**Hand-over note: palletizing arm for end-of-line builders**

The buyer makes robots and sells them from a catalogue to firms that build packing lines. Their customers stack sacks and heavy cartons by hand and can't staff the third shift. They need a floor-mounted, six-axis robot arm that picks from a conveyor and builds pallets around itself. Volume is 1,500 a year.

**What it must do**
- Carry 120 kg, gripper included, with the centre of mass up to 200 mm from the tool face and 150 mm off the tool's axis.
- Reach at least 2.5 m from its swing axis to the centre of the wrist.
- With the tool pointing down, 2 m out, bring the tool face anywhere from 500 to 2,000 mm above the floor.
- Serve 270° around itself, and make a loaded quarter turn within 2 s at any reach.
- Return to a taught point within ±1 mm.

**What it must fit**
- A steel plinth 1 m square, to which it is bolted.
- A 2-tonne fork truck, so no more than 2,000 kg.
- Grippers with the ISO 9409-1-125-6-M10 pattern.
- The buyer's existing cabinet: 200 V servo supplies for six axes. The cabinet stands outside the fence.
- At the gripper: air at 6 bar, power and at least 16 signals. Nothing may hang where cartons can snag it.

**Where it works**
- Dusty halls, 0 to 45 °C, three shifts.
- ISO 10218-1 applies. The arm must hold its load when power fails, and the main axes must not run past their travel.
- Any motor must come off without taking the arm out of its cell.

**Who makes it**
The maker has machining, sheet-metal, welding, paint and assembly shops. It buys from foundries for iron and light metals, forges, moulders, gear and spring makers, extruders, harness shops and the usual catalogues.

---

**1. What 120 kg asks of the wrist**

The load weighs 1,177 N. I put the tool face 240 mm from the wrist centre, so the load's centre lies up to √(440² + 150²) = 465 mm from the bend axis. That is 547 N·m on axes 4 and 5, plus the wrist's own weight. Axis 6 sees 1,177 × 0.15 = 177 N·m.

**2. Limb lengths and the reach**

The shoulder stands 300 mm forward of the swing axis and 950 mm up. The lower arm is 1,050 mm long. The wrist lies 1,500 mm ahead of the elbow and 250 mm above it.

Axis 2 leans to 75°, and the linkage described next may go 60° off square. The reach is then 300 + 1,050 sin 75° + 1,500 cos 15° + 250 sin 15° = 2,828 mm.

**3. Keep the elbow's drive at the shoulder**

- *Motor at the elbow.* This is simpler, but motor and reducer weigh 99 kg and would add 99 × 9.81 × 1.05 × sin 75° = 1.0 kN·m to axis 2.
- *Parallel rod (chosen).* Axis 3 turns a crank beside the lower arm. A rod as long as the arm joins it to the elbow housing's tail, both on a 660 mm radius.

The crank always keeps the forearm's angle, so a counterweight on it works against the forearm's weight in nearly every pose.

**4. Springs for the lower arm**

Above the elbow are about 344 kg of arm and 120 kg of load. With the 244 kg lower arm taken at 0.5 m, the moment is (464 × 1.05 + 244 × 0.5) × 9.81 = 6.0 kN·m times the sine of the lean. The masses are estimates.

- *No balance.* At 75° this is 5.8 kN·m, against 4.1 from the drive.
- *A second counterweight.* Replacing the springs' 4.3 kN·m at a 0.7 m lever takes over 600 kg, which breaks the 2,000 kg limit.
- *Two spring cans (chosen).* They run from the elbow axis to a point 255 mm above the shoulder. Each holds two nested springs, 28 N/mm together. At 75° they are compressed 300 mm and pull 8.4 kN on a 255 mm lever, so the pair gives 4.3 kN·m.

The worst remainder comes near 45°: 4.23 − 2.08, or about 2.2 kN·m.

**5. Six drives**

Rated torque is motor torque × ratio × 0.8. On axis 1 the reducer's own rating is lower and governs.

| Axis | Needed | Rated |
|---|---|---|
| 1 | 4.9 kN·m while accelerating | 3.1 kN·m, peak 7.8 |
| 2 | 2.2 kN·m | 30 × 171 × 0.8 = 4.1 kN·m |
| 3 | about 2.4 kN·m (estimate) | 4.1 kN·m |
| 4 | 547 N·m + wrist | 12 × 83.5 × 0.8 = 800 N·m |
| 5 | 547 N·m + wrist | 7 × 111 × 0.8 = 620 N·m |
| 6 | 177 N·m | 7 × 57 × 0.8 = 319, taken as 315 N·m |

At rest, axis 5 is the tightest. Its 73 N·m margin carries the 50 kg wrist only if the wrist's centre of mass stays within 149 mm of the axis.

For axis 1 I take 3,100 kg·m² with arm and tool stretched out, an estimate. A quarter turn in 2 s then needs 3,100 × π / 2 = 4.9 kN·m. Peak torque reaches 100°/s in 0.69 s, so the turn can take about 1.6 s.

Every axis ends in a bought cycloidal reducer with its own main bearings. On axes 1, 4 and 5 the spur gears sit ahead of the reducer, which divides their backlash. The swing gears' 0.14 mm becomes 0.14 / 132.5 / 35.6 × 2,828 = 0.08 mm at full reach.

**6. A wrist without concentric shafts**

The axis 6 motor sits in the wrist body and drives its reducer directly. Nested shafts through axis 5 would keep it in the forearm, but need a second gear train across that axis. The price is that its leads must cross axis 5. They do so in one greased turn inside the thin prong.

A motor beside the bend axis would stand 285 mm out from the wrist. I bolt it to the fork's root, from where it reaches back into the forearm, and drive through mitre gears, two idlers and a 78-tooth gear.

**7. Cables through the joints**

The 40 mm bundle rises through a 66 mm liner on the swing axis. Past the branches to the three main motors it is 30 mm across, and goes on inside the lower arm. The forearm's leads pass a 38 mm liner on the roll axis. A box on the tail offers 24 signals, eight power cores and air for the gripper. The last stretch, along the forearm, is so far left to the buyer's own leads.

**8. Castings for the limbs**

At 1,500 a year, patterns and core boxes suit these large hollow shapes. The castings get a basic draft of 1.5° and 3 mm of machining stock.

- Ductile iron: table, turret, motor plates, lower arm, crank, rod, elbow housing, wrist body.
- Cast iron: the base, where mass does no harm, and the counterweight with its blocks, where mass is the purpose.
- Aluminium A356: forearm, fork, fork cover, thin prong and gear case, since iron would weigh 2.6 times as much far from the shoulder.

The forearm's wall is 11 mm and at least doubles toward its root. Even as a round tube with the thin wall throughout, about 45 × 10⁶ mm⁴, it would see 3.4 × 10⁶ × 116 / (45 × 10⁶) = 9 MPa at rest.

**9. Ends of travel**

Software stops axis 1 at ±150°. At 167° a soft steel dog meets a block let into the base; a runaway bends the dog, which is then replaced. The dog is laid out for 3.6 kJ, but a runaway can bring the motor to 3,200 rpm and the axis to 3,200 × 6 / (35.61 × 106 / 22) = 112°/s. The stretched arm then carries 3,100 × 1.95² / 2 = 5.9 kJ, with the rotor's share on top, so a stronger dog must be worked out and tested, with the block and base that take its harder blow. Rubber buffers and two polyurethane rings end the travel of axes 2 and 3. A runaway brings those of axis 2 at least (464 × 1.05² + 244 × 0.5²) × 1.96² / 2 = 1.1 kJ, and what they can take isn't worked out yet. Every motor has a spring-applied brake. Holding the load takes 2,400 / 171 = 14 N·m at the motor of axis 3, but no brake's torque is laid down so far.

**Making**
- Sand-cast and machined: base, limbs, housings, counterweight and its blocks.
- Turned: stubs, pins, spindle, trunnion, pistons and can ends.
- Turned, hobbed, case-hardened and ground: six gear designs in 16MnCr5. Flank grinding goes to a gear specialist.
- Laser-cut, some folded: flat covers, plate brackets, user box.
- Sawn, turned and welded: spring cans. The springs come from a spring maker, shot-peened.
- Bought: motors, reducers, bearings, seals, mitre gears, connectors, buffers.

**Assembly and service**
1. Anchor the base; fit the swing reducer, gear, table, turret and motor.
2. Join crank and lower arm on the bench and lower them between the turret's cheeks. Slide in both shoulder reducers from outside.
3. Set the elbow housing in the fork and insert the stubs. Fit the rod, then the counterweight.
4. Fit the forearm and roll drive, then the bench-built wrist.
5. Hang the balancers with the arm upright.
6. Lay the tested harnesses, close clips and covers, grease, and master the axes.

The motors of axes 1 to 3 unbolt from outside, and that of axis 4 lifts out between the tail's walls. Each motor takes its brake along, so axes 2 to 4 need bolt-on locks before theirs is drawn, sized for the arm with and without its load. For axes 5 and 6 the wrist comes off first, by eight M12 screws. For axis 6 it must then be opened as well, since that motor's leads run through the trunnion.

**Check against the brief**
The stronger dog, the axis locks, the tool harness and the cable covers are not yet in the model below, and all four hold up its release.
- 120 kg at the stated offset: axes 2, 3, 4 and 6 hold it at rest within their rated torque; axis 5, with its thin margin, to be tested at rest, in motion and hot.
- Reach 2.5 m: met, 2,828 mm.
- Tool face 500 to 2,000 mm high at 2 m: met. Axes 2 and 3 stand at 36° and −54° for the low end, 12° and 1° for the high end. These heights count from the foot; at 57° and −67° the face comes down to the foot's own level, so a plinth up to 500 mm high is covered too.
- 270°: met, 300°.
- Quarter turn in 2 s: 1.6 s calculated, at more than axis 1's rated torque while accelerating; to be tested over a full shift.
- ±1 mm: to be tested.
- 1 m plinth: met, the foot is 870 × 700 mm.
- 2,000 kg: met. The budget is 1,550 kg, but the links add up to about 1,720 kg, 11% over it.
- Tool pattern: met, six M10 on a 125 mm circle.
- Existing cabinet: its 200 V suits all six motors, but the buyer must say whether it supplies 30 A on axes 2 and 3, up to three times that at peak, feeds 90 V brakes and reads these pulse coders.
- Air, power and 16 signals at the gripper: missed. All are provided, but they end at the box on the tail. A tool harness must take them on through the roll axis's liner to the tool flange; its room there and a snag-free way across the wrist have to be worked out, and may cost axes 4 to 6 some travel.
- No snagging: missed. The arm's own bundles run inside the limbs, but short loops at shoulder and elbow and the main motors' cables lie open, and so do the buyer's leads from the tail to the gripper. The harness replaces those leads; the loops and motor cables need covers, to be tried over the full travel of axes 2 and 3.
- Dust, temperature, three shifts: to be tested, once the life of reducers, bearings and springs is worked out for the buyer's cycle.
- ISO 10218-1: missed. Brakes and main-axis stops are provided, but the dog of axis 1 is laid out for 3.6 kJ where a runaway brings at least 5.9. The stronger dog has to be worked out with its block and base, as do the buffers of axes 2 and 3 and every brake's holding torque, and conformity then tested.
- Motor change in the cell: missed. Nothing yet holds axes 2 to 4 once their motor and brake are out; the locks' loads and their seats on the castings have to be worked out, and the change then tested. Axes 5 and 6 need the wrist on a bench.

**Trade-offs and open points**
- Axes 4 to 6 have no hard stops.
- The wrist leads flex to about 20 mm radius where 7.5 times the 2.8 mm coder cable, 21 mm, is usual, so their 335 mm between clips must be held closely. This stays open until their way is widened for a 21 mm radius.
- The tool's power cable bends at about 20 mm behind the base panel, where three times its thickness, about 23 mm, is advised; it must get that room before release.
- Leaned back, the tail reaches 1.37 m behind the swing axis, and the fence must allow for it.

design.py (build123d, millimetres) builds the pieces and their assembly, and ends with product, the parts list, where each made piece names the folder of its shop programs. Its other words: bodies: what moves as one, the first standing still; joins: how the copies of a body hold; joints: a tree, each at 0 in the pose drawn; flexible: thin and springy; loops: pins that close a linkage; couples: gears, screws, belts and cables; springs: their two ends; order: each copy with the way it comes from, and how far; show: about six seconds of the product at work; stands: false if it is held, hung or bolted down; mounted: what a wall, door or bench holds; yearly: how many are made in a year; spec: the ratings, loads, sizes and flows of such a product; drives: what moves each axis; tools: tool points with their payload; harnesses: wires and cables with their ends, holds and runs, cut to length. Part 1 of 5:

FILE: design.py
import math
from bisect import bisect
from collections import namedtuple
from functools import cache
from itertools import accumulate

from build123d import *


# ---------------------------------------------------------------- axes and pose
# In every link's own frame x points forward, y to the robot's left and z up.
SHOULDER_X, SHOULDER_Z = 300, 950
LOWER_ARM = 1050
FOREARM_RISE = 250
WRIST_X = 1500  # elbow to wrist centre
FLANGE_X = 240  # wrist centre to tool face
TAIL_X, TAIL_Z = -660, -15  # the rod's pivots, from the elbow and from the shoulder
ANCHOR_Z, BALANCER_Y = 255, 292
LEAN, ROLL = -43, 180

ELBOW_X, ELBOW_Z = LOWER_ARM * math.sin(math.radians(LEAN)), LOWER_ARM * math.cos(math.radians(LEAN))
BALANCER_SPAN = math.hypot(ELBOW_X, ELBOW_Z - ANCHOR_Z)
BALANCER_LEAN = math.degrees(math.atan2(ELBOW_X, ELBOW_Z - ANCHOR_Z))

FLOOR = Rot(0, 0, 90)
SHOULDER = FLOOR * Pos(SHOULDER_X, 0, SHOULDER_Z)
ARM = SHOULDER * Rot(0, LEAN, 0)
ROD = SHOULDER * Pos(TAIL_X, 0, TAIL_Z) * Rot(0, LEAN, 0)
ELBOW = SHOULDER * Pos(ELBOW_X, 0, ELBOW_Z)
FOREARM = ELBOW * Pos(0, 0, FOREARM_RISE) * Rot(ROLL, 0, 0)
WRIST = FOREARM * Pos(WRIST_X, 0, 0)

FRONT, BACK, LEFT, RIGHT, UP, DOWN = (1, 0, 0), (-1, 0, 0), (0, 1, 0), (0, -1, 0), (0, 0, 1), (0, 0, -1)
SIDES = (-1, 1)  # right, left

# ---------------------------------------------------------------- works standards
STOCK, SKIM = 3, 6  # machining stock on castings; how far above a machined face the cutter clears
DRAFT = 1.5
LEAD_IN = 0.8
LONG_LEAD = (1.2, 4.5)  # across and along: 15 degrees, where a seal's lip or a thin bearing is entered blind
TAPPED_PLATE = 6  # plates that carry M6 threads
SEAT_FIT, PRESS, HEAVY_PRESS, SLIP = 0.012, 0.04, 0.09, 0.05  # on the diameter: bearing seats, shafts, thin tubes and caps, sliding fits
END_FLOAT = 1.5  # beside the sliding ring of a shaft's second bearing, so that no stack of sizes is drawn up through its balls
SPIGOT_PLAY = 0.12  # in the milled bores for the three large reducers, which are aligned before they are screwed tight
PITCH = {4: 0.7, 5: 0.8, 6: 1, 8: 1.25, 10: 1.5, 12: 1.75, 16: 2, 20: 2.5}
CLEARANCE = {4: 4.5, 5: 5.5, 6: 6.6, 8: 9, 10: 11, 12: 13.5, 16: 17.5, 20: 22}
HEAD = {5: 8.5, 6: 10, 8: 13, 10: 16, 12: 18, 16: 24}
COUNTERBORE = {6: 11, 8: 15, 10: 18, 12: 20, 16: 26}
HEX_KEY = {4: 2.5, 5: 4, 6: 5, 8: 6, 10: 8, 12: 10, 16: 14}

# ---------------------------------------------------------------- machined features
# "at" lies on the finished face and "out" points away from the metal.
Bore = namedtuple("Bore", "at out d depth cored fit island above lead_in", defaults=(0, 0, False, 0, SKIM, True))  # depth 0: a faced ring
Pad = namedtuple("Pad", "at out width height above corner", defaults=(SKIM, 10))
Holes = namedtuple("Holes", "points out kind d depth sink above fine tip", defaults=(None, 0, 0, 140))  # sink: (diameter, depth); fine: a pitch
JIG_TIP, FLAT_TIP = 118, 180  # the drills of the radial drill; flat-bottom drills


def plane(at, out):
    return Plane(origin=at, z_dir=out, x_dir=LEFT if out[0] else FRONT)


def seat(at, out):
    return Location(plane(at, out))


def polar(radius, angle):
    return radius * math.cos(math.radians(angle)), radius * math.sin(math.radians(angle))


def slanted(angle, length=1, start=(0, 0, 0)):
    """A step in the side view, at an angle from the front toward the top."""
    x, z = polar(length, angle)
    return start[0] + x, start[1], start[2] + z


def spaced(count, first=0):
    return [first + 360 * k / count for k in range(count)]


def circle(at, out, d, angles):
    """The points of a bolt circle."""
    return [tuple(plane(at, out).from_local_coords(polar(d / 2, a))) for a in angles]


def grid(at, out, width, height):
    """The four points of a rectangular hole pattern."""
    return [tuple(plane(at, out).from_local_coords((u * width / 2, v * height / 2))) for u in SIDES for v in SIDES]


def tapped(points, out, size, depth, above=0):
    return Holes(points, out, "tap", size, depth, None, above)


def grease_ports(points, out, depth):
    """M12 x 1.5, for screw plugs to DIN 908."""
    return Holes(points, out, "tap", 12, depth, fine=1.5)


def drilled_on(port, depth):
    """A port whose tapping drill goes on into the room behind it."""
    return [port, port._replace(kind="drill", d=drill_size(port), depth=depth, fine=0, tip=JIG_TIP)]


def drain(at, out, depth, above=2):
    """A grease outlet, M16 x 1.5 for a flush plug to DIN 906."""
    return drilled_on(Holes([at], out, "tap", 16, 14, above=above, fine=1.5), depth)


def clear(points, out, size, depth, sunk=0, above=0):
    return Holes(points, out, "drill", CLEARANCE[size], depth + 1, (COUNTERBORE[size], sunk) if sunk else None, above)


def from_behind(holes):
    """The same through holes, drilled from their far end."""
    return holes._replace(points=[tuple(Vector(p) - Vector(holes.out) * (holes.depth - 1)) for p in holes.points], out=tuple(-v for v in holes.out), depth=holes.depth + 2)


def seats(holes, lift=0):
    """Where the heads of the screws in these holes bear."""
    return [seat(p, holes.out) * Pos(0, 0, lift - (holes.sink[1] if holes.sink else 0)) for p in holes.points]


def pitch_of(holes):
    return holes.fine or PITCH.get(holes.d, 0)


def drilled_depth(holes):
    return holes.depth + {"tap": 2.5 * pitch_of(holes), "ream": 1.5, "drill": 0}[holes.kind]


def drill_size(holes):
    return round(holes.d - {"tap": pitch_of(holes), "ream": 0.2, "drill": 0}[holes.kind], 2)


def hole_shape(holes):
    r, core, top, end = holes.d / 2, drill_size(holes) / 2, holes.above + 0.5, drilled_depth(holes)
    mouth = [(holes.sink[0] / 2, top), (holes.sink[0] / 2, -holes.sink[1]), (r, -holes.sink[1])] if holes.sink else [(r, top)]
    step = [(r, -holes.depth), (core, -holes.depth)] if core < r else []
    return spun([(0, top), *mouth, *step, (core, -end), (0, -end - core / math.tan(math.radians(holes.tip / 2)))])


def bore_shape(bore):
    r, inner = bore.d / 2, bore.island / 2
    mouth = [(r + LEAD_IN, bore.above), (r + LEAD_IN, 0), (r, -LEAD_IN)] if bore.fit and bore.lead_in and not inner else [(r, bore.above)]
    return spun([(inner, bore.above), *mouth, (r, -bore.depth), (inner, -bore.depth)])


def machining(cuts):
    """The metal that these features take away."""
    solids = []
    for cut in cuts:
        if isinstance(cut, Holes):
            shape = hole_shape(cut)
            solids += [seat(p, cut.out) * shape for p in cut.points]
        elif isinstance(cut, Bore):
            solids.append(seat(cut.at, cut.out) * bore_shape(cut))
        else:
            solids.append(seat(cut.at, cut.out) * prism("z", oblong(0, 0, cut.width, cut.height, cut.corner), 0, cut.above))
    return solids


# ---------------------------------------------------------------- sketches and bodies
def oblong(u, v, width, height, r=0):
    return [(u + a * width / 2, v + b * height / 2, r) for a, b in ((-1, -1), (1, -1), (1, 1), (-1, 1))]


def mirrored(half):
    """A whole outline from its half on the positive side of the second coordinate."""
    return [*half, *[(u, -v, *r) for u, v, *r in half[::-1]]]


def point(axis, level, u, v):
    return Vector({"x": (level, u, v), "y": (u, level, v), "z": (u, v, level)}[axis])


def rounded_corners(corners, inset=0):
    """For each corner (u, v, radius) of an outline set in by inset: its one point, or the start, middle and end of its arc."""
    spots = [Vector(c[0], c[1]) for c in corners]
    turn = math.copysign(1, sum(a.cross(b).Z for a, b in zip(spots, spots[1:] + spots[:1])))
    result = []
    for k, corner in enumerate(corners):
        a, b = (spots[k - 1] - spots[k]).normalized(), (spots[(k + 1) % len(spots)] - spots[k]).normalized()
        half, middle = math.acos(a.dot(b)) / 2, (a + b).normalized()
        convex = math.copysign(1, b.cross(a).Z * turn)
        tip = spots[k] + middle * (convex * inset / math.sin(half))
        if len(corner) < 3 or not corner[2]:
            result.append([tip])
            continue
        r = max(corner[2] - convex * inset, 1)
        result.append([tip + a * (r / math.tan(half)), tip + middle * (r / math.sin(half) - r), tip + b * (r / math.tan(half))])
    return result


def outline(axis, level, corners, inset=0):
    arcs = [[point(axis, level, p.X, p.Y) for p in arc] for arc in rounded_corners(corners, inset)]
    edges = []
    for arc, following in zip(arcs, arcs[1:] + arcs[:1]):
        edges += [Edge.make_three_point_arc(*arc)] if len(arc) > 1 else []
        edges.append(Edge.make_line(arc[-1], following[0]))
    return Wire(edges)


def rim(part, axis, level):
    """The edges of a part that lie at one level."""
    k = "xyz".index(axis)
    return [e for e in part.edges() if all(abs(tuple(e @ t)[k] - level) < 1e-4 for t in (0, 0.4, 1))]


def prism(axis, corners, start, end, edge=0, inset=0):
    """An outline extruded along an axis, with both rims rounded."""
    with BuildPart() as block:
        extrude(Face(outline(axis, start, corners, inset)), amount=abs(end - start), dir=point(axis, end - start, 0, 0).normalized())
        if edge:
            fillet(rim(block, axis, start) + rim(block, axis, end), edge)
    return block.part


def blend(axis, sections, edge=0, ends=(-1,)):
    """A faceted body through sections (level, outline, inset), with the rims of the named ends rounded."""
    with BuildPart() as block:
        loft([Face(outline(axis, *section)) for section in sections], ruled=True)
        if edge:
            fillet([e for k in ends for e in rim(block, axis, sections[k][0])], edge)
    return block.part


def drafted(axis, corners, root, tip, edge=0, draft=DRAFT):
    """An outline that narrows from its root to its tip, as it leaves the sand."""
    return blend(axis, [(root, corners), (tip, corners, abs(tip - root) * math.tan(math.radians(draft)))], edge)


def parted(axis, corners, start, end, edge=0, parting=0):
    """An outline drafted both ways from a parting."""
    slope = math.tan(math.radians(DRAFT))
    return blend(axis, [(level, corners, abs(level - parting) * slope) for level in (start, parting, end)], edge, (0, -1))


def spun(profile, axis="z", u=0, v=0):
    """A profile of (radius, level, corner radius) revolved about a line along an axis through (u, v)."""
    frame = plane(point(axis, 0, u, v), tuple(point(axis, 1, 0, 0)))
    with BuildPart() as ring:
        revolve(frame * Face(outline("y", 0, profile)), axis=Axis(frame.origin, frame.z_dir))
    return ring.part


def disc(axis, u, v, d, start, end, bore=0, edge=0):
    return spun([(bore / 2, start), (d / 2, start, edge), (d / 2, end, edge), (bore / 2, end)], axis, u, v)


def boss(axis, u, v, d, root, tip, edge=2, draft=3):
    """A drafted round boss, d across at its tip, with a broken edge."""
    broken = [(d / 2, tip - math.copysign(edge, tip - root))] if edge else []
    return spun([(0, root), (d / 2 + abs(tip - root) * math.tan(math.radians(draft)), root), *broken, (d / 2 - edge, tip), (0, tip)], axis, u, v)


def section(x, y0, y1, z0, z1, above, below, mid):
    """A rounded section across x. above, below: 2 is an ellipse, 6 nearly square. Both halves lean in from mid by the draft."""
    y, half, edges = (y0 + y1) / 2, (y1 - y0) / 2, []
    for high, power in ((z1 - mid, above), (z0 - mid, below)):
        lean = math.tan(math.radians(DRAFT + 1)) * abs(high)
        turns = [k * math.pi / 400 for k in range(401)]
        rise = [abs(math.sin(t)) ** (2 / power) if 0 < k < 400 else 0 for k, t in enumerate(turns)]
        fine = [Vector(x, y + (half - lean * r) * math.copysign(abs(math.cos(t)) ** (2 / power), math.cos(t)), mid + high * r) for t, r in zip(turns, rise)]
        run = [0, *accumulate((b - a).length for a, b in zip(fine, fine[1:]))]
        spots = [(bisect(run, run[-1] * k / 16) - 1, run[-1] * k / 16) for k in range(1, 16)]
        points = [fine[0], *(fine[i] + (fine[i + 1] - fine[i]) * ((s - run[i]) / (run[i + 1] - run[i])) for i, s in spots), fine[-1]]
        ways = [Vector(0, -lean, way * high).normalized() * (run[-1] / 16) for way in (1, -1)]
        edges.append(Edge.make_spline(points, ways, parameters=list(range(17)), scale=False))
    return Wire(edges)


def sculpted(rows, frame, count=22):
    """A smooth body through rows of section sizes, resampled at even steps on curves that never overshoot."""
    steps = [math.hypot(b[0] - a[0], max(abs(v - u) for u, v in zip(a[1:5], b[1:5]))) for a, b in zip(rows, rows[1:])]
    rates = [[(v - u) / h for u, v in zip(a, b)] for a, b, h in zip(rows, rows[1:], steps)]
    slopes = [rates[0], *([2 * p * q / (p + q) if p * q > 0 else 0 for p, q in zip(a, b)] for a, b in zip(rates, rates[1:])), rates[-1]]
    wires = []
    for i in range(count):
        s, k = i * sum(steps) / (count - 1), 0
        while k < len(steps) - 1 and s > steps[k]:
            s, k = s - steps[k], k + 1
        t, h = s / steps[k], steps[k]
        row = [(1 + 2 * t) * (1 - t) ** 2 * a + t * (1 - t) ** 2 * h * p + t * t * (3 - 2 * t) * b + t * t * (t - 1) * h * q
               for a, b, p, q in zip(rows[k], rows[k + 1], slopes[k], slopes[k + 1])]
        wires.append(frame * section(*row))
    return Solid.make_loft(wires)


def machined(blank, cuts, cores=()):
    """A casting: its outer body, less its cores, less what the mill takes."""
    with BuildPart() as piece:
        add(blank)
        for core in cores:
            add(core, mode=Mode.SUBTRACT)
        add(machining([c for c in cuts if not isinstance(c, Holes)]), mode=Mode.SUBTRACT)
        add(machining([c for c in cuts if isinstance(c, Holes)]), mode=Mode.SUBTRACT)
    return piece.part


# A turned piece stands on z = 0; outside and inside list (diameter, z where that step ends), leads the z of each edge with a long lead-in,
# and recesses (diameter, from z, to z) the grooves in its bore.
Turned = namedtuple("Turned", "outside inside leads recesses", defaults=((), (), ()))


def contour(steps, way, leads=()):
    """The (radius, z) line of a stepped outside (way 1) or bore (way -1), with a lead-in on each edge."""
    line, start = [], 0
    for k, (d, end) in enumerate(steps):
        drops = [way * (d - steps[j][0]) / 2 if 0 <= j < len(steps) else 9 for j in (k - 1, k + 1)]
        first, last = [LEAD_IN if d and drop > LEAD_IN and end - start > 2 * LEAD_IN else 0 for drop in drops]
        across, along = LONG_LEAD if start in leads else (first, first)
        line += [(d / 2 - way * across, start)] * (0 < across < drops[0]) + [(d / 2, start + along), (d / 2, end - last)] + [(d / 2 - way * last, end)] * bool(last)
        start = end
    return line


def turned(shape, cuts=()):
    with BuildPart() as piece:
        with BuildSketch(Plane.XZ):
            Polygon(*contour(shape.outside, 1, shape.leads), *contour(shape.inside or [(0, shape.outside[-1][1])], -1)[::-1], align=None)
        revolve(axis=Axis.Z)
        for recess in shape.recesses:
            add(disc("z", 0, 0, *recess), mode=Mode.SUBTRACT)
        if cuts:
            add(machining(cuts), mode=Mode.SUBTRACT)
    return piece.part


# A flat piece lies on z = 0; corners is its outline, or its diameter if it is round; holes are (x, y, d), taps (x, y, size), windows are outlines.
Plate = namedtuple("Plate", "corners thickness holes taps windows", defaults=((), (), ()))


def flat(plate):
    with BuildPart() as piece:
        with BuildSketch():
            if isinstance(plate.corners, list):
                add(Face(outline("z", 0, plate.corners)))
            else:
                Circle(plate.corners / 2)
            for x, y, d in (*plate.holes, *plate.taps):
                with Locations((x, y)):
                    Circle(d / 2, mode=Mode.SUBTRACT)
            for window in plate.windows:
                add(Face(outline("z", 0, window)), mode=Mode.SUBTRACT)
        extrude(amount=plate.thickness, dir=UP)
    return piece.part


def corner_holes(width, height, d, x=0, y=0):
    return [(u, v, d) for u, v, _ in oblong(x, y, width, height)]


Gear = namedtuple("Gear", "module teeth start end")
BACKLASH = 0.07  # off each tooth as ground: 0.14 a mesh


def flank(module, teeth, radius):
    """Half the angle that a 20 degree involute tooth spans at this radius."""
    base = module * teeth / 2 * math.cos(math.radians(20))
    roll = [math.tan(a) - a for a in (math.radians(20), math.acos(min(base / radius, 1)))]
    return math.degrees((math.pi * module / 2 - BACKLASH) / (module * teeth) + roll[0] - roll[1])


def tooth_gaps(gear):
    """What the hob takes from a blank; a tooth stands on +x."""
    pitch = gear.module * gear.teeth / 2
    root, tip = pitch - 1.25 * gear.module, pitch + 1.1 * gear.module
    low = max(root, pitch * math.cos(math.radians(20)))
    with BuildPart() as gaps:
        with BuildSketch(Plane.XY.offset(gear.start)):
            with BuildLine():
                sides = [[polar(r, 180 / gear.teeth + s * (180 / gear.teeth - flank(gear.module, gear.teeth, r))) for r in (root, low, (low + tip) / 2, tip)] for s in SIDES]
                for side in sides:
                    ThreePointArc(*side[1:])
                    if low > root:
                        Line(*side[:2])
                Line(sides[0][0], sides[1][0])
                Line(sides[0][3], sides[1][3])
            make_face()
        extrude(amount=gear.end - gear.start)
    return [Rot(0, 0, a) * gaps.part for a in spaced(gear.teeth)]


Keyway = namedtuple("Keyway", "width reach start end")  # DIN 6885, toward +x


def keyway(way):
    return prism("z", oblong(way.reach / 2, 0, way.reach, way.width), way.start, way.end)


# ---------------------------------------------------------------- servo motors (bought)
# The flange face lies on z = 0, the body above it and the shaft below; the sockets face -y.
Motor = namedtuple("Motor", "square flat flange body cap pilot circle screw shaft reach key")
MAIN_MOTOR = Motor(174, 78, 16, 350, 60, 114.3, 200, 12, 35, 48, 10)
ROLL_MOTOR = MAIN_MOTOR._replace(body=205)
WRIST_MOTOR = Motor(130, 52, 12, 215, 70, 110, 145, 8, 24, 58, 8)
MOTOR_CORNERS = spaced(4, 45)
BRAKE_LENGTH, SOCKET_HEIGHT = 45, 14
CORD, RECESS_DEPTH = 3, 2.4  # each motor's O-ring is squeezed by 20%
Plug = namedtuple("Plug", "d rise reach")
POWER_PLUG, CODER_PLUG, BRAKE_PLUG = Plug(44, 36, 52), Plug(30, 32, 42), Plug(25, 28, 38)  # MIL-C-5015 shells 24, 16 and 12S
SHAFT_SHOULDER = 7  # under the flange


def octagon(across, side, r=5):
    a, b = across / 2, side / 2
    return mirrored([(a, b, r), (b, a, r), (-b, a, r), (-a, b, r)])


def every_other_corner(across, side):
    return PolarLocations(math.hypot(across, side) / 2, 4, math.degrees(math.atan2(side, across)))


def motor_screws(motor, at, out, depth):
    return tapped(circle(at, out, motor.circle, MOTOR_CORNERS), out, motor.screw, depth)


def o_ring_recess(motor, at, out, cored):
    return Bore(at, out, motor.pilot + 8.1, RECESS_DEPTH, cored)


def motor_seat(at, out, cored, depth=22):
    """Pilot 114.3 H7 with an O-ring recess, and four M12 on a 200 circle."""
    return [o_ring_recess(MAIN_MOTOR, at, out, cored), Bore(tuple(Vector(at) - Vector(out) * RECESS_DEPTH), out, MAIN_MOTOR.pilot, 4.6, cored, True, above=1), motor_screws(MAIN_MOTOR, at, out, depth)]


def power_socket(motor):
    return 0, -motor.square / 2 - SOCKET_HEIGHT, motor.body - 28


def coder_socket(motor):
    return 0, -motor.square / 2 - SOCKET_HEIGHT, motor.body + 26


def brake_socket(motor):
    return 0, -motor.square / 2 - SOCKET_HEIGHT, 68


WRIST_SOCKETS = [(0, side * 24, WRIST_MOTOR.body + WRIST_MOTOR.cap + SOCKET_HEIGHT) for side in SIDES]


def stator_sockets(motor):
    """The main motors have a socket of its own for the brake."""
    return [(POWER_PLUG, power_socket(motor))] * (motor is not WRIST_MOTOR) + [(BRAKE_PLUG, brake_socket(motor))] * (motor is MAIN_MOTOR)


def motor_stator(motor):
    with BuildPart() as stator:
        add(prism("z", oblong(0, 0, motor.square, motor.square, 20), 0, motor.flange, 1.5))
        add(prism("z", octagon(motor.square - 2, motor.flat), motor.flange, motor.body))
        for start, end in ((motor.flange - 2, 70), (motor.body - 70, motor.body)):  # end shields
            add(prism("z", octagon(motor.square - 0.4, motor.flat + 1), start, end))
        add(spun([(0, -6), ((motor.pilot - SLIP) / 2, -6, 1), ((motor.pilot - SLIP) / 2, 0), (0, 0)]))
        with Locations((0, 0, motor.body - 9), (0, 0, 79)), every_other_corner(motor.square, motor.flat):  # notches for the tie bolts
            Box(14, 12, 18, mode=Mode.SUBTRACT)
        add(disc("z", 0, 0, motor.shaft + 6.1, -6, 40), mode=Mode.SUBTRACT)
        add(disc("z", 0, 0, 0.58 * motor.square, 40, motor.body), mode=Mode.SUBTRACT)
        add(disc("z", 0, 0, 0.8 * motor.square, motor.body - BRAKE_LENGTH, motor.body), mode=Mode.SUBTRACT)
        with PolarLocations(motor.circle / 2, 4, 45):
            Cylinder(CLEARANCE[motor.screw] / 2, 2 * motor.flange + 2, mode=Mode.SUBTRACT)
        for plug, (_, y, z) in stator_sockets(motor):
            add(prism("y", oblong(0, z, plug.d + 2, plug.d + 2, 4), y + 10, y + 16))
            add(disc("y", 0, z, plug.d - 6, y, y + 10))
    return stator.part


def motor_rotor(motor):
    with BuildPart() as rotor:
        add(disc("z", 0, 0, motor.shaft, -motor.reach, motor.body + 20, edge=1))
        add(disc("z", 0, 0, motor.shaft + 6, -SHAFT_SHOULDER, 41))
        add(disc("z", 0, 0, 0.58 * motor.square - 2, 41, motor.body - BRAKE_LENGTH - 1))
        if motor is WRIST_MOTOR:  # its key comes loose
            add(Pos(0, 0, -motor.reach) * make_key(), mode=Mode.SUBTRACT)
        else:
            add(keyway(Keyway(motor.key - 0.04, motor.shaft / 2 + 3, 3 - motor.reach, 28 - motor.reach)))
        add(disc("z", 0, 0, 8, -motor.reach, 24 - motor.reach), mode=Mode.SUBTRACT)
    return rotor.part


def motor_brake(motor):
    return disc("z", 0, 0, 0.8 * motor.square, motor.body - BRAKE_LENGTH, motor.body, motor.shaft + 0.1)


def motor_coder(motor, rear_sockets=False):
    """The pulse coder with its cap."""
    top, across = motor.body + motor.cap, motor.square - 12
    with BuildPart() as coder:
        add(prism("z", octagon(motor.square - 2, motor.flat), motor.body, motor.body + 6))
        add(drafted("z", octagon(across, motor.flat - 6, 12), motor.body + 6, top, 6))
        add(prism("z", octagon(across - 14, motor.flat - 12), motor.body, top - 5), mode=Mode.SUBTRACT)
        with every_other_corner(across, motor.flat - 6):  # flutes, with the cap's screws
            add(disc("z", 0, 0, 10, motor.body + 6, top), mode=Mode.SUBTRACT)
            add(disc("z", 0, 0, 7, motor.body + 5, motor.body + 10, edge=0.5))
        add(disc("z", 0, 0, 78, motor.body, top - 4))
        add(disc("z", 0, 0, motor.shaft + 1, motor.body, motor.body + 21), mode=Mode.SUBTRACT)
        if motor is not WRIST_MOTOR:
            _, y, z = coder_socket(motor)
            add(prism("y", oblong(0, z, 34, 34, 4), y + 10, y + 24))
            add(disc("y", 0, z, CODER_PLUG.d - 6, y, y + 10))
        for x, y, z in WRIST_SOCKETS * rear_sockets:
            add(disc("z", x, y, 20, top - 2, z))
    return coder.part


def make_sealed_coder():
    """The cap of the motor that lies in the open has a round end cover and a terminal hood, from which a flat duct takes the leads to the axis of the wrist."""
    top = WRIST_MOTOR.body + WRIST_MOTOR.cap
    with BuildPart() as coder:
        add(motor_coder(WRIST_MOTOR))
        add(prism("y", [(41, top - 4), (56, top - 4), (56, WRIST_MOTOR.body + 3), (69, WRIST_MOTOR.body + 3), (69, top - 14, 4), (54, top + 2, 4), (41, top + 2)], -17, 17))
        add(prism("x", oblong(0, WRIST_MOTOR.body - 52, 20, 120, 4), WRIST_MOTOR.square / 2 - 0.2, 69))
        add(disc("z", 0, 0, 88, top - 2, top + 3, edge=1))
        with PolarLocations(37, 3, 60):
            add(disc("z", 0, 0, 7, top + 1, top + 5, edge=1.5))
    return coder.part


def elbow_plug(plug):
    """MIL-C-5015 angle plug: its nut goes over the socket, whose mouth is at z = 0; the cable leaves along +x."""
    with BuildPart() as shell:
        add(disc("z", 0, 0, plug.d, -9, 12, edge=1.5))
        add(disc("z", 0, 0, plug.d - 6, 12, plug.rise + plug.d / 2 - 2, edge=8))
        add(disc("x", 0, plug.rise, plug.d - 9, 0, plug.reach - 16))
        add(disc("x", 0, plug.rise, plug.d - 3, plug.reach - 18, plug.reach, edge=2))
        add(disc("z", 0, 0, plug.d - 6, -9, 0), mode=Mode.SUBTRACT)
    return shell.part


# ---------------------------------------------------------------- cycloidal reducers (bought)
# The carrier's output face lies on z = 0 and the input side above it.
# Their screws are class 12.9 and drive by friction: 4500 N m on axis 4, 5200 on axis 5 and 1700 on axis 6, at least 1.8 times the peak.
Bolts = namedtuple("Bolts", "size circle angles")
Reducer = namedtuple("Reducer", "length nose flange flange_d case_d carrier_d bore case_bolts carrier_bolts ratio")
IN_THREES = [120 * k + a for k in range(3) for a in (-30, -10, 10, 30)]
GEAR_CASE_ANGLES = [22.5, 67.5, 112.5, 157.5, 202.5, 225, 315, 337.5]  # of the roll reducer's sixteen screws, these also hold the gear case
ROLL_CASE_ANGLES = [a for a in spaced(16) if a not in GEAR_CASE_ANGLES]
SWING_REDUCER = Reducer(101, 8, (50, 80), 440, 370, 300, 140, Bolts(12, 410, spaced(16)), Bolts(16, 240, IN_THREES), 35.61)
SHOULDER_REDUCER = Reducer(112, 23, (78, 102), 370, 310, 260, 56, Bolts(12, 340, spaced(16, 11.25)), Bolts(16, 205, IN_THREES), 171)
ROLL_REDUCER = Reducer(73, 8, (38, 63), 272, 220, 180, 72, Bolts(10, 246, spaced(16)), Bolts(12, 122, spaced(9)), 36.75)
BEND_REDUCER = Reducer(60, 7, (24, 44), 222, 186, 140, 36, Bolts(8, 205, spaced(12, 15)), Bolts(12, 105, spaced(12)), 57)
FLANGE_REDUCER = Reducer(65, 5, (32, 55), 190, 150, 128, 40, Bolts(8, 171, spaced(8, 22.5)), Bolts(10, 102, spaced(6, 15)), 57)


def carrier_profile(unit, gap, inner):
    r, a, b = unit.carrier_d / 2 + gap, unit.nose + 8 - gap, unit.length - 8 + gap
    return [(inner, 0), (r, 0), (r, a), (r + 4, a), (r + 4, b), (r, b), (r, unit.length), (inner, unit.length)]


def input_bearing(unit, gap=0):
    return disc("z", 0, 0, unit.bore + 6 + 2 * gap, unit.length - 30 - gap, unit.length - 20 + gap)


def carrier_screws(unit):
    bolts = unit.carrier_bolts
    return clear(circle((0, 0, unit.length), UP, bolts.circle, bolts.angles), UP, bolts.size, unit.length, bolts.size + 1)


def placed(place, bolts, z):
    """A reducer's bolt circle at its level z, in the frame of the piece that it is fitted to."""
    return [tuple((place * Pos(*polar(bolts.circle / 2, a), z)).position) for a in bolts.angles]


def reducer_case(unit, threaded=False, sunk=False):
    bolts = unit.case_bolts
    with BuildPart() as case:
        add(disc("z", 0, 0, unit.case_d - SLIP, unit.nose, unit.length, edge=1))
        add(disc("z", 0, 0, unit.flange_d, *unit.flange, edge=1))
        add(spun(carrier_profile(unit, 0.05, 0)), mode=Mode.SUBTRACT)
        add([disc("z", *polar(bolts.circle / 2, a), bolts.size if threaded else CLEARANCE[bolts.size], *unit.flange) for a in bolts.angles], mode=Mode.SUBTRACT)
        for a in bolts.angles * sunk:
            add(disc("z", *polar(bolts.circle / 2, a), HEAD[bolts.size] + 1, unit.flange[0], unit.flange[0] + bolts.size + 1), mode=Mode.SUBTRACT)
    return case.part


def reducer_carrier(unit, threaded=False, recess=0):
    bolts = unit.carrier_bolts
    with BuildPart() as carrier:
        add(spun(carrier_profile(unit, -SLIP / 2, unit.bore / 2)))
        if threaded:
            add([disc("z", *polar(bolts.circle / 2, a), bolts.size, 0, 2 * bolts.size) for a in bolts.angles], mode=Mode.SUBTRACT)
        else:
            add(machining([carrier_screws(unit)]), mode=Mode.SUBTRACT)
        add(input_bearing(unit, 0.05), mode=Mode.SUBTRACT)
        if recess:
            add(disc("z", 0, 0, recess, 0, 6), mode=Mode.SUBTRACT)
    return carrier.part


Sleeve = namedtuple("Sleeve", "start end bore spigot flange bolts")
SWING_SLEEVE = Sleeve(50, 127, 84, 96, 139.9, Bolts(8, 124, spaced(6)))
ROLL_SLEEVE = Sleeve(30, 142, 56, 61, 96, Bolts(6, 82, spaced(6)))


def reducer_sleeve(unit, sleeve):
    """The hollow input gear of a hollow reducer, with the flange for a centre gear."""
    with BuildPart() as hollow:
        add(disc("z", 0, 0, unit.bore - 0.1, sleeve.start, sleeve.end))
        add(input_bearing(unit))
        add(disc("z", 0, 0, sleeve.flange, sleeve.end - 18, sleeve.end))
        add(disc("z", 0, 0, sleeve.spigot - SLIP, sleeve.end, sleeve.end + 6))
        add(disc("z", 0, 0, sleeve.bore, sleeve.start, sleeve.end + 6), mode=Mode.SUBTRACT)
        add([disc("z", *polar(sleeve.bolts.circle / 2, a), sleeve.bolts.size, sleeve.end - 15, sleeve.end) for a in sleeve.bolts.angles], mode=Mode.SUBTRACT)
    return hollow.part


INPUT_LENGTH = 88  # from the motor's flange to the tip of a pinion or input gear


def reducer_input(unit, motor):
    """The input gear that comes with a reducer, in the frame of the motor whose shaft it is keyed to."""
    with BuildPart() as gear:
        add(disc("z", 0, 0, unit.bore - 2, -INPUT_LENGTH, -8, 9, 1))
        add(disc("z", 0, 0, motor.shaft + 0.02, -motor.reach, -8), mode=Mode.SUBTRACT)
        add(keyway(Keyway(motor.key, motor.shaft / 2 + 3.3, -motor.reach, -8)), mode=Mode.SUBTRACT)
    return gear.part


BEND_SHAFT, BEND_GRIP, BEND_SHOULDER = 24, 16, BEND_REDUCER.length + 2
BEND_SHAFT_END, BEND_THREAD = BEND_SHOULDER + BEND_GRIP - 0.5, 20


def make_bend_reducer_input():
    """It passes through the reducer, from a bearing in the wrist body to the bend gear, whose hub runs in the fork's cover."""
    with BuildPart() as shaft:
        add(disc("z", 0, 0, BEND_REDUCER.bore - 2, 12, BEND_SHOULDER))
        add([disc("z", 0, 0, PILOT_BEARING.bore + SEAT_FIT, -PILOT_BEARING.width, 2, edge=0.5), disc("z", 0, 0, 20, 0, 12)])
        add(disc("z", 0, 0, BEND_SHAFT - 0.02, BEND_REDUCER.length, BEND_SHAFT_END, edge=0.5))
        add(keyway(Keyway(7.98, 15, BEND_SHOULDER, BEND_SHAFT_END - 0.5)))
        add(disc("z", 0, 0, 8, BEND_SHAFT_END - BEND_THREAD, BEND_SHAFT_END), mode=Mode.SUBTRACT)
    return shaft.part


# ---------------------------------------------------------------- bearings, seals and small parts (bought)
Ring = namedtuple("Ring", "bore d width inset", defaults=(0,))  # inset: how far the outer ring stands back on each side
CRANK_BEARING, ELBOW_BEARING, ROLL_BEARING = Ring(120, 180, 25), Ring(55, 100, 22.75), Ring(200, 250, 24)
PIVOT_BEARING, BALL_BEARING, EYE_BEARING, CENTRE_BEARING = Ring(40, 68, 42), Ring(25, 52, 15), Ring(30, 47, 22, 2), Ring(80, 100, 10)
PIPE_BEARING, WRIST_BEARING, PILOT_BEARING, TRUNNION_BEARING = Ring(50, 65, 7), Ring(40, 52, 7), Ring(15, 32, 9), Ring(80, 100, 10)
ELBOW_SEAL, TUBE_SEAL, PIPE_SEAL = Ring(100, 125, 12), Ring(75, 100, 10), Ring(48, 68, 8)
WIDE_SEAL, NARROW_SEAL = Ring(50, 68, 8), Ring(50, 62, 7)


def bearing_ring(ring, outer):
    gap, wall = 0.03 * outer, (ring.d - ring.bore) / 2
    low, high, far = ring.bore / 2 + 0.36 * wall, ring.bore / 2 + 0.8 * wall + gap, (ring.d if outer else ring.bore) / 2
    side = ring.d / 2 - 0.3 * wall if outer else low
    a, b = 0.2 * ring.width - gap, 0.8 * ring.width + gap
    start, end = ring.inset * outer, ring.width - ring.inset * outer
    return spun([(far, start, 1), (side, start), (side, a), (high, a), (high, b), (side, b), (side, end), (far, end, 1)])


def make_ball_bearing_outer_ring():
    return disc("z", 0, 0, BALL_BEARING.d, 0, BALL_BEARING.width, 34.1, 0.3)


def make_ball_bearing_inner_ring():
    return disc("z", 0, 0, 33.6, 0, BALL_BEARING.width, BALL_BEARING.bore)


TAPER_BORE = 55  # bore
TAPER_OD = 100  # outside diameter
TAPER_T = 22.75  # width in all, back to back
TAPER_B = 21  # width of the inner ring
TAPER_CW = 18  # width of the outer ring
TAPER_RI = 2  # inner ring: corner radius at the back, smallest
TAPER_RO = 1.5  # outer ring: corner radius at the back, smallest
TAPER_ROLLER = 10.6  # roller diameter, middle
TAPER_N = 20  # rollers
TAPER_ANGLE = 14.931  # outer raceway from the axis
TAPER_LEAN = 13.149  # roller axis from the shaft's axis
TAPER_APEX = -154.252  # height where the cones meet
TAPER_S = 170.338  # from there to the roller's middle


def make_taper_outer_ring():
    slope = math.tan(math.radians(TAPER_ANGLE))
    with BuildPart() as ring:
        Cylinder(TAPER_OD / 2, TAPER_CW, align=(Align.CENTER, Align.CENTER, Align.MIN))
        fillet(ring.edges().filter_by(GeomType.CIRCLE).sort_by(Axis.Z)[0], TAPER_RO)
        Cone(0.04 - TAPER_APEX * slope, 0.04 + (TAPER_CW - TAPER_APEX) * slope, TAPER_CW, align=(Align.CENTER, Align.CENTER, Align.MIN), mode=Mode.SUBTRACT)
    return ring.part


def make_taper_inner_ring():
    half = math.radians(TAPER_ANGLE - TAPER_LEAN)  # the roller's own taper
    slope = math.tan(math.radians(TAPER_LEAN) - half)
    long = 0.68 * TAPER_B
    low, high = TAPER_T - 0.87 * TAPER_B, TAPER_T - 0.19 * TAPER_B  # the raceway lies between two ribs
    r_low, r_high = (low - TAPER_APEX) * slope + 0.05, (high - TAPER_APEX) * slope + 0.05
    cage = (TAPER_BORE + TAPER_OD) / 4 + 0.2 * TAPER_ROLLER
    flare = 0.41 * TAPER_B * math.tan(math.radians(TAPER_LEAN))
    with BuildPart() as ring:
        with Locations((0, 0, (low + high) / 2)):
            Cone(cage - flare, cage + flare, 0.82 * TAPER_B)
            Cone(cage - flare - 0.12 * TAPER_ROLLER, cage + flare - 0.12 * TAPER_ROLLER, 0.82 * TAPER_B, mode=Mode.SUBTRACT)
        with Locations(*[Rot(0, 0, 360 * k / TAPER_N) * Pos(0, 0, TAPER_APEX) * Rot(0, TAPER_LEAN, 0) * Pos(0, 0, TAPER_S) for k in range(TAPER_N)]):
            Cone((TAPER_S - long / 2) * math.tan(half), (TAPER_S + long / 2) * math.tan(half), long)
        with BuildSketch(Plane.XZ):
            Polygon((TAPER_BORE / 2, TAPER_T - TAPER_B), (r_low + 0.12 * TAPER_ROLLER, TAPER_T - TAPER_B), (r_low + 0.12 * TAPER_ROLLER, low), (r_low, low), (r_high, high),
                    (r_high + 0.35 * TAPER_ROLLER, high), (r_high + 0.35 * TAPER_ROLLER, TAPER_T), (TAPER_BORE / 2, TAPER_T), align=None)
        revolve(axis=Axis.Z)
        fillet(ring.edges().filter_by(GeomType.CIRCLE).group_by(Axis.Z)[-1].sort_by(SortBy.RADIUS)[0], TAPER_RI)
    return ring.part


def shaft_seal(ring):
    r, outer = ring.bore / 2, ring.d / 2
    return spun([(r + 1, 0), (outer, 0), (outer, ring.width), (outer - 1.5, ring.width), (outer - 1.5, 2), (r + 2.5, 2), (r + 2, ring.width - 2), (r, ring.width - 2), (r, ring.width - 4)])


def o_ring(bore):
    with BuildPart() as ring:
        Torus((bore + CORD) / 2, CORD / 2)
    return ring.part


def hexagon(across, start, end):
    return prism("z", [polar(across / math.sqrt(3), a) for a in spaced(6)], start, end)


def cap_screw(size, length):
    r, head = size / 2, HEAD[size] / 2
    with BuildPart() as screw:
        add(spun([(0, -length), (r - 0.6, -length), (r, 0.6 - length), (r, 0), (head, 0), (head, 0.9 * size), (head - 0.1 * size, size), (0, size)]))
        add(hexagon(HEX_KEY[size], 0.45 * size, size), mode=Mode.SUBTRACT)
    return screw.part


def button_screw(size, length):
    r, head, high = size / 2, {4: 3.8, 5: 4.75, 6: 5.25, 10: 8.75}[size], 0.55 * size
    with BuildPart() as screw:
        add(spun([(0, -length), (r - 0.5, -length), (r, 0.5 - length), (r, 0), (head, 0), (head, 0.15 * high), (0.9 * head, 0.4 * high), (0.42 * head, high), (0, high)]))
        add(hexagon({4: 2.5, 5: 3, 6: 4, 10: 6}[size], 0.3 * high, high), mode=Mode.SUBTRACT)
    return screw.part


def nut(size, across, height):
    with BuildPart() as body:
        add(hexagon(across, 0, height))
        add(disc("z", 0, 0, size, 0, height), mode=Mode.SUBTRACT)
    return body.part


def make_piston_nut():
    with BuildPart() as body:
        add(nut(20, 30, 18))
        add(spun([(10, 18), (14.1, 18), (14.1, 21.5), (12, 24), (10, 24)]))
    return body.part


CLINCH_HOLE = 5.4


def make_clinch_nut():
    return spun([(2, -0.9), (CLINCH_HOLE / 2, -0.9), (CLINCH_HOLE / 2, 0), (3.95, 0), (3.95, 2), (2, 2)])


# Shims are picked in steps of 0.05 from the sizes measured at assembly
ELBOW_SHIM = Ring(55, 68, 0.5)  # preloads the elbow's bearings
CRANK_SHIM = Ring(150, 180, 1)  # brings lower arm and crank to the width between the two carriers, so that no bearing is strained
MOTOR_SHIM, CROSS_SHIM = Ring(25, 35, 0.5), Ring(40, 50, 0.5)  # set the mounting distances of the mitre gears


def shim(ring):
    return disc("z", 0, 0, ring.d - 0.2, 0, ring.width, ring.bore + 0.2)


# Circlip DIN 472, 52 x 2
CIRCLIP_GROOVE, CIRCLIP_SLOT, CIRCLIP_THICK = 55, 2.15, 2
CIRCLIP_BACK, CIRCLIP_LUG, CIRCLIP_HOLE, CIRCLIP_GAP = 4.7, 6.7, 2.5, 7.6


def make_circlip():
    outer = CIRCLIP_GROOVE / 2
    reach, across = outer - CIRCLIP_LUG + CIRCLIP_HOLE, CIRCLIP_GAP / 2 + CIRCLIP_HOLE
    turn = math.asin(across / reach)
    with BuildPart() as ring:
        with BuildSketch() as face:
            Circle(outer + CIRCLIP_BACK)
            with Locations((0, -0.2 * CIRCLIP_BACK)):
                Circle(outer - 0.8 * CIRCLIP_BACK, mode=Mode.SUBTRACT)
            with Locations(Rot(0, 0, math.degrees(turn))), Locations((-CIRCLIP_GAP / 4, -outer)):
                Rectangle(2 * CIRCLIP_HOLE + CIRCLIP_GAP / 2, 2 * CIRCLIP_LUG)
            mirror(about=Plane.YZ)
            Circle(outer, mode=Mode.INTERSECT)
            Rectangle(CIRCLIP_GAP, 2 * outer, align=(Align.CENTER, Align.MAX), mode=Mode.SUBTRACT)
            fillet(face.vertices(), 0.2 * CIRCLIP_BACK)
            with Locations(*[(side * across, -reach * math.cos(turn)) for side in SIDES]):
                Circle(CIRCLIP_HOLE / 2, mode=Mode.SUBTRACT)
        extrude(amount=CIRCLIP_THICK)
    return ring.part


WAVE_WASHER, WAVE_SHEET = Ring(45.5, 51.6, 2.4), 0.7  # at its working height; its bore clears the inner ring of the 6808


def wave(radius):
    rise = (WAVE_WASHER.width - WAVE_SHEET) / 2
    return Edge.make_spline([(*polar(radius, a), rise + polar(rise, 3 * a)[0]) for a in spaced(36)], periodic=True)


def make_wave_washer():
    with BuildPart() as washer:
        extrude(Face.make_surface_from_curves(wave(WAVE_WASHER.bore / 2), wave(WAVE_WASHER.d / 2)), amount=WAVE_SHEET, dir=UP)
    return washer.part


# Each dowelled face has one round and one diamond pin. The diamond's narrow lands clock the piece, and leave the distance between the holes
# free by 0.15 each way on the large pins and 0.1 on the others
Pin = namedtuple("Pin", "d length sunk land tight")  # tight: what the diamond pin's r6 shank has over its nominal size
LARGE_PIN, PLATE_PIN, SMALL_PIN = Pin(12, 30, 14.5, 2, 0.03), Pin(12, 30, 20.5, 3, 0.03), Pin(6, 16, 9.5, 1.5, 0.02)


def dowel(pin):
    return turned(Turned([(pin.d, pin.length)]))


def diamond_pin(pin):
    """Its round shank is pressed in. Four flats leave its head two lands, which lie on x."""
    head = pin.d - SLIP
    tip = math.sqrt(head ** 2 - pin.land ** 2) / 2 + pin.land / 2 / math.tan(math.radians(30))
    with BuildPart() as body:
        add(turned(Turned([(pin.d + pin.tight, pin.sunk), (head, pin.length)])))
        with BuildSketch(Plane.XY.offset(pin.sunk)):
            Circle(pin.d)
            Polygon(*(polar(tip * (math.tan(math.radians(30)) if a % 180 else 1), a) for a in spaced(4)), align=None, mode=Mode.SUBTRACT)
        extrude(amount=pin.length, mode=Mode.SUBTRACT)
    return body.part


def make_grease_nipple():
    with BuildPart() as nipple:
        add(spun([(0, -5.5), (3, -5.5), (3, 4), (2.2, 6), (3.25, 8), (2, 10.5), (0, 10.5)]))
        add(hexagon(7, 0, 3))
    return nipple.part


def make_vent_plug():
    with BuildPart() as plug:
        add(disc("z", 0, 0, 6, -5.5, 0))
        add(hexagon(10, 0, 4))
    return plug.part


def make_grease_plug():
    with BuildPart() as plug:
        add(spun([(0, -10.5), (6, -10.5), (6, 0), (7.75, 0), (7.75, 1.5), (8.5, 1.5), (8.5, 4.5, 1), (0, 4.5)]))
        add(hexagon(6, -2.5, 4.5), mode=Mode.SUBTRACT)
    return plug.part


def make_grease_screw():
    with BuildPart() as plug:
        add(spun([(0, -10), (4.4, -10), (5, -9.4), (5, 0), (0, 0)]))
        add(hexagon(5, -3.9, 0), mode=Mode.SUBTRACT)
    return plug.part


def make_drain_plug():
    with BuildPart() as plug:
        add(spun([(0, -8), (7.2, -8), (8, -7.2), (8, 0), (0, 0)]))
        add(hexagon(8, -4, 0), mode=Mode.SUBTRACT)
    return plug.part


def make_thread_plug():
    with BuildPart() as plug:
        add(spun([(0, -9), (6, -9), (6, 0), (9, 0), (9, 3, 1), (0, 3)]))
        add(hexagon(6, -3, 3), mode=Mode.SUBTRACT)
    return plug.part


BUFFER_HIGH = 24


def make_buffer():
    return spun([(0, -16), (5, -16), (5, 0), (22, 0), (22, BUFFER_HIGH, 3), (0, BUFFER_HIGH)])


# Nylon liners with a rounded mouth keep the twisting cables off the metal's edges
Liner = namedtuple("Liner", "bore d length flange")
BASE_LINER, PIPE_LINER, TRUNNION_LINER = Liner(66, 84, 16, 91), Liner(38, 42, 22, 45), Liner(27, 30, 36, 34)
LINER_FLANGE = 3


def cable_liner(liner):
    """Its flange stands on z = 0, and its body goes down into the hole."""
    r, outer, wall = liner.bore / 2, liner.d / 2, (liner.d - liner.bore) / 2
    return spun([(r, -liner.length, 0.8 * wall), (outer, -liner.length), (outer, 0), (liner.flange / 2, 0), (liner.flange / 2, LINER_FLANGE), (r, LINER_FLANGE, LINER_FLANGE)])


CLIP_BAND, CLIP_WIDTH = 2, 15


def clip_centre(d):
    """The middle of a P-clip's loop, from its screw; the cables run along y."""
    return d / 2 + 10, 0, d / 2 + CLIP_BAND


def p_clip(d):
    x, _, z = clip_centre(d)
    with BuildPart() as clip:
        add(disc("y", x, z, d + 2 * CLIP_BAND - 0.2, -CLIP_WIDTH / 2, CLIP_WIDTH / 2))
        add(prism("z", oblong((x - 8) / 2, 0, x + 8, CLIP_WIDTH), 0, CLIP_BAND))
        add(disc("y", x, z + 0.05, d, -CLIP_WIDTH, CLIP_WIDTH), mode=Mode.SUBTRACT)
        Cylinder(CLEARANCE[6] / 2, 2 * CLIP_BAND, mode=Mode.SUBTRACT)
    return clip.part


# The sockets are modular: each wired module is small enough to be drawn through the robot, and is then clipped into its frame from behind.
Socket = namedtuple("Socket", "length width height screws window modules")

POWER_SOCKET = Socket(140, 43, 29, (130, 32), (108, 35), ["Main power module"] * 3 + ["Power module"] * 3)  # Han 24 B
SIGNAL_SOCKET = Socket(113, 43, 29, (103, 32), (82, 35), ["Signal module"] * 4)  # Han 16 B
USER_SOCKET = Socket(80, 43, 29, (70, 32), (48, 35), ["User module"] * 2)  # Han 6 B
MODULE_PITCH, MODULE_WIDTH, MODULE_BACK, FRAME_BACK, FRAME_FLOOR = 14.7, 34, -8, -4, 10


def socket_module(columns):
    """At each end a shoulder lies behind the frame, and a barb catches before its floor."""
    root = MODULE_WIDTH / 2 - 0.5
    with BuildPart() as module:
        add(prism("z", oblong(0, 0, MODULE_PITCH - 0.04, MODULE_WIDTH - 0.04, 1), MODULE_BACK, USER_SOCKET.height))
        add(prism("z", oblong(0, 0, 8, MODULE_WIDTH + 0.8), MODULE_BACK, 0))
        add([prism("x", [(side * root, FRAME_FLOOR), (side * (root + 1), FRAME_FLOOR), (side * root, FRAME_FLOOR + 5)], -3, 3) for side in SIDES])
        with Locations((0, 0, USER_SOCKET.height)), GridLocations(13.5 / columns, 7, columns, 4):
            Box(min(9 / columns, 5), min(9 / columns, 5), 8, mode=Mode.SUBTRACT)
    return module.part


def panel_socket(socket):
    """A rectangular bulkhead housing with its locking lever, on a panel at z = 0. The ends of its frame carry the leading earth contacts."""
    length, width = socket.window
    with BuildPart() as housing:
        add(prism("z", oblong(0, 0, socket.length, socket.width, 4), 0, 4))
        add(prism("z", oblong(0, 0, length + 8, width + 7, 5), 4, socket.height - 6))
        add(prism("z", oblong(0, 0, length + 2, width + 1, 3), FRAME_FLOOR, socket.height), mode=Mode.SUBTRACT)
        add(prism("z", oblong(0, 0, length - 2, width - 4, 2), FRAME_BACK, socket.height - 1))
        add(prism("z", oblong(0, 0, len(socket.modules) * MODULE_PITCH, MODULE_WIDTH), FRAME_BACK, socket.height), mode=Mode.SUBTRACT)
        for side in SIDES:
            add(prism("y", [(-4, 7), (4, 7), (length / 2 + 5.2, 22), (length / 2 + 5.2, 28), (-4, 15)], side * (width / 2 + 3), side * (width / 2 + 5)))
        add(disc("y", length / 2 + 2.5, 25.5, 4, -width / 2 - 4, width / 2 + 4))
        with GridLocations(*socket.screws, 2, 2):
            Cylinder(CLEARANCE[4] / 2, 8, mode=Mode.SUBTRACT)
    return housing.part


def make_air_elbow():
    with BuildPart() as elbow:
        add(disc("z", 0, 0, 16, -14, 0))
        add(hexagon(27, 0, 14))
        add(disc("z", 0, 0, 24, 4, 46, edge=8))
        add(disc("y", 0, 33, 21, -30, 0))
        add(disc("y", 0, 33, 26, -44, -26, 12, 2))
        add([disc("z", 0, 0, 8, -14, 38), disc("y", 0, 33, 7, -30, 0)], mode=Mode.SUBTRACT)
    return elbow.part


def make_air_union():
    with BuildPart() as union:
        add(disc("z", 0, 0, 16, -14, 22, edge=1))
        add(hexagon(22, 0, 6))
        add([disc("z", 0, 0, 10, 4, 22), disc("z", 0, 0, 7, -14, 4)], mode=Mode.SUBTRACT)
    return union.part


def make_grommet():
    r = PORT_D / 2
    return spun([(r - 5, -WALL - 3, 2), (r, -WALL - 3), (r, 0), (r + 6, 0), (r + 6, 4, 2), (r - 5, 4, 3)])


def spacer_sleeve(length):
    return disc("z", 0, 0, 12, 0, length, CLEARANCE[6])


def make_blanking_cap():
    return spun([(0, 9), (8.9, 9), (8.9, -8), (9.6, -8), (10.4, -3), (10.4, -2.1), (9.9, -2.1), (9.9, 0), (15, 0), (15, 12, 2), (0, 12)])


BATTERY_CASE, BATTERY_SCREWS = 78, 88


def make_battery_case():
    with BuildPart() as case:
        add(prism("z", oblong(0, 0, BATTERY_CASE, BATTERY_CASE, 12), -66, 0))
        add(prism("z", oblong(0, 0, 100, 100, 5), 0, 4))
        add(drafted("z", oblong(0, 0, BATTERY_CASE, BATTERY_CASE, 10), 4, 14, 3))
        with GridLocations(BATTERY_SCREWS, BATTERY_SCREWS, 2, 2):
            Cylinder(CLEARANCE[4] / 2, 10, mode=Mode.SUBTRACT)
    return case.part


# ---------------------------------------------------------------- base
FOOT = mirrored([(380, 260, 40), (300, 350, 40), (-400, 350, 60), (-490, 270, 60), (-490, 190, 25), (-372, 150, 8)])
FOOT_TOP, PEDESTAL_TOP, SWING_Z = 26, 170, 95
ANCHORS = [(x, side * y, FOOT_TOP) for x, y in ((335, 225), (255, 305), (-350, 305), (-440, 235)) for side in SIDES]
BOX_BACK, BOX_FRONT, BOX_HALF, BOX_TOP = -388, -298, 143, 195
PANEL_Z = 78
SWING = Pos(0, 0, SWING_Z)
PANEL_SCREWS = tapped(grid((BOX_BACK, 0, PANEL_Z), BACK, 262, 100), BACK, 6, 12)
STOP_X, STOP_SIZE, STOP_SUNK, STOP_BOLT_Y = -347, (54, 92, 35), 10, 26  # the block is let into the box's roof, so that its screws take no shear
STOP_SEAT = (STOP_X, 0, BOX_TOP - STOP_SUNK)
ROOM_FRONT, TUNNEL_TOP = -264, 69
BASE_BRACKET_SCREWS = tapped([(ROOM_FRONT, side * 24, TUNNEL_TOP + 11) for side in SIDES], BACK, 6, 13)
ANCHOR_RIBS, MOAT_RIBS = (42, 145, 215, 318), {0: 32, 90: 20, 270: 20}  # angles; angles and thicknesses
LINER_Z, DRAIN_Z = 78, 70
# Used grease leaves the reducer of axis 1 by a sump under the edge of its bore, a hole in the sump's flat floor, and the front rib
BASE_SUMP = Bore((76, 0, SWING_Z), UP, 38, 7, above=1)
BASE_DRAIN = [*drain((276, 0, DRAIN_Z), FRONT, 196), Holes([(87, 0, SWING_Z - BASE_SUMP.depth)], UP, "drill", 10, SWING_Z - BASE_SUMP.depth - DRAIN_Z, tip=JIG_TIP)]
BASE_CUTS = [
    Pad((-55, 0, 0), DOWN, 900, 730),
    Bore((0, 0, SWING_Z + 5), UP, 344, 0, 100), Bore((0, 0, SWING_Z + 5), UP, SWING_REDUCER.carrier_d, 5, 80, True),
    Bore((0, 0, SWING_Z), UP, TUBE_SEAL.d, TUBE_SEAL.width, 76, True, above=1), BASE_SUMP,
    Bore((0, 0, LINER_Z), UP, BASE_LINER.flange + 1, 0, 76, above=8), Bore((0, 0, LINER_Z), UP, BASE_LINER.d, 9, 76, above=1),
    tapped(placed(SWING, SWING_REDUCER.carrier_bolts, 0), UP, 16, 30),
    Holes(ANCHORS, UP, "drill", 24, FOOT_TOP + 1, (44, 2), 2),
    Pad((-345, 0, BOX_TOP), UP, 116, 310), Pad(STOP_SEAT, UP, STOP_SIZE[0] + 0.2, STOP_SIZE[1] + 0.2, STOP_SUNK, 6),
    tapped([(STOP_X, side * STOP_BOLT_Y, STOP_SEAT[2]) for side in SIDES], UP, 12, 25),
    Pad((BOX_BACK, 0, 98), BACK, 296, 230), PANEL_SCREWS]
BASE_JIGGED = [BASE_BRACKET_SCREWS, *BASE_DRAIN]


@cache
def base_blank():
    with BuildPart() as base:
        add(drafted("z", FOOT, -STOCK, FOOT_TOP, 5))
        add(spun([(0, 12), (290, 12), (290, FOOT_TOP + 1), (278, FOOT_TOP + 3, 8), (273, PEDESTAL_TOP, 5), (0, PEDESTAL_TOP)]))
        for angle in ANCHOR_RIBS:
            add(Rot(0, 0, angle) * blend("z", [(FOOT_TOP - 2, oblong(340, 0, 170, 26, 6)), (150, oblong(268, 0, 22, 18, 6))]))
        add(spun([(0, SWING_Z + 8), (161, SWING_Z + 8, 4), (164, 14, 8), (258, 14, 8), (262, 180), (0, 180)]), mode=Mode.SUBTRACT)
        for angle, thick in {**dict.fromkeys(ANCHOR_RIBS, 22), **MOAT_RIBS}.items():  # they lead the tilting moment from the hub to the outer wall
            add(Rot(0, 0, angle) * drafted("z", oblong(211, 0, 114, thick), 10, SWING_Z + 2, 3))
        add(drafted("z", oblong(-215, 0, 140, 124, 10), 10, 90, 6))
        add(drafted("z", oblong(-310, 0, 130, 2 * BOX_HALF - 4, 10), 10, PEDESTAL_TOP - 4, 3))
        add(prism("z", oblong((BOX_BACK + BOX_FRONT) / 2, 0, BOX_FRONT - BOX_BACK + 6, 2 * BOX_HALF, 5), 1 - STOCK, BOX_TOP + STOCK))
    return base.part
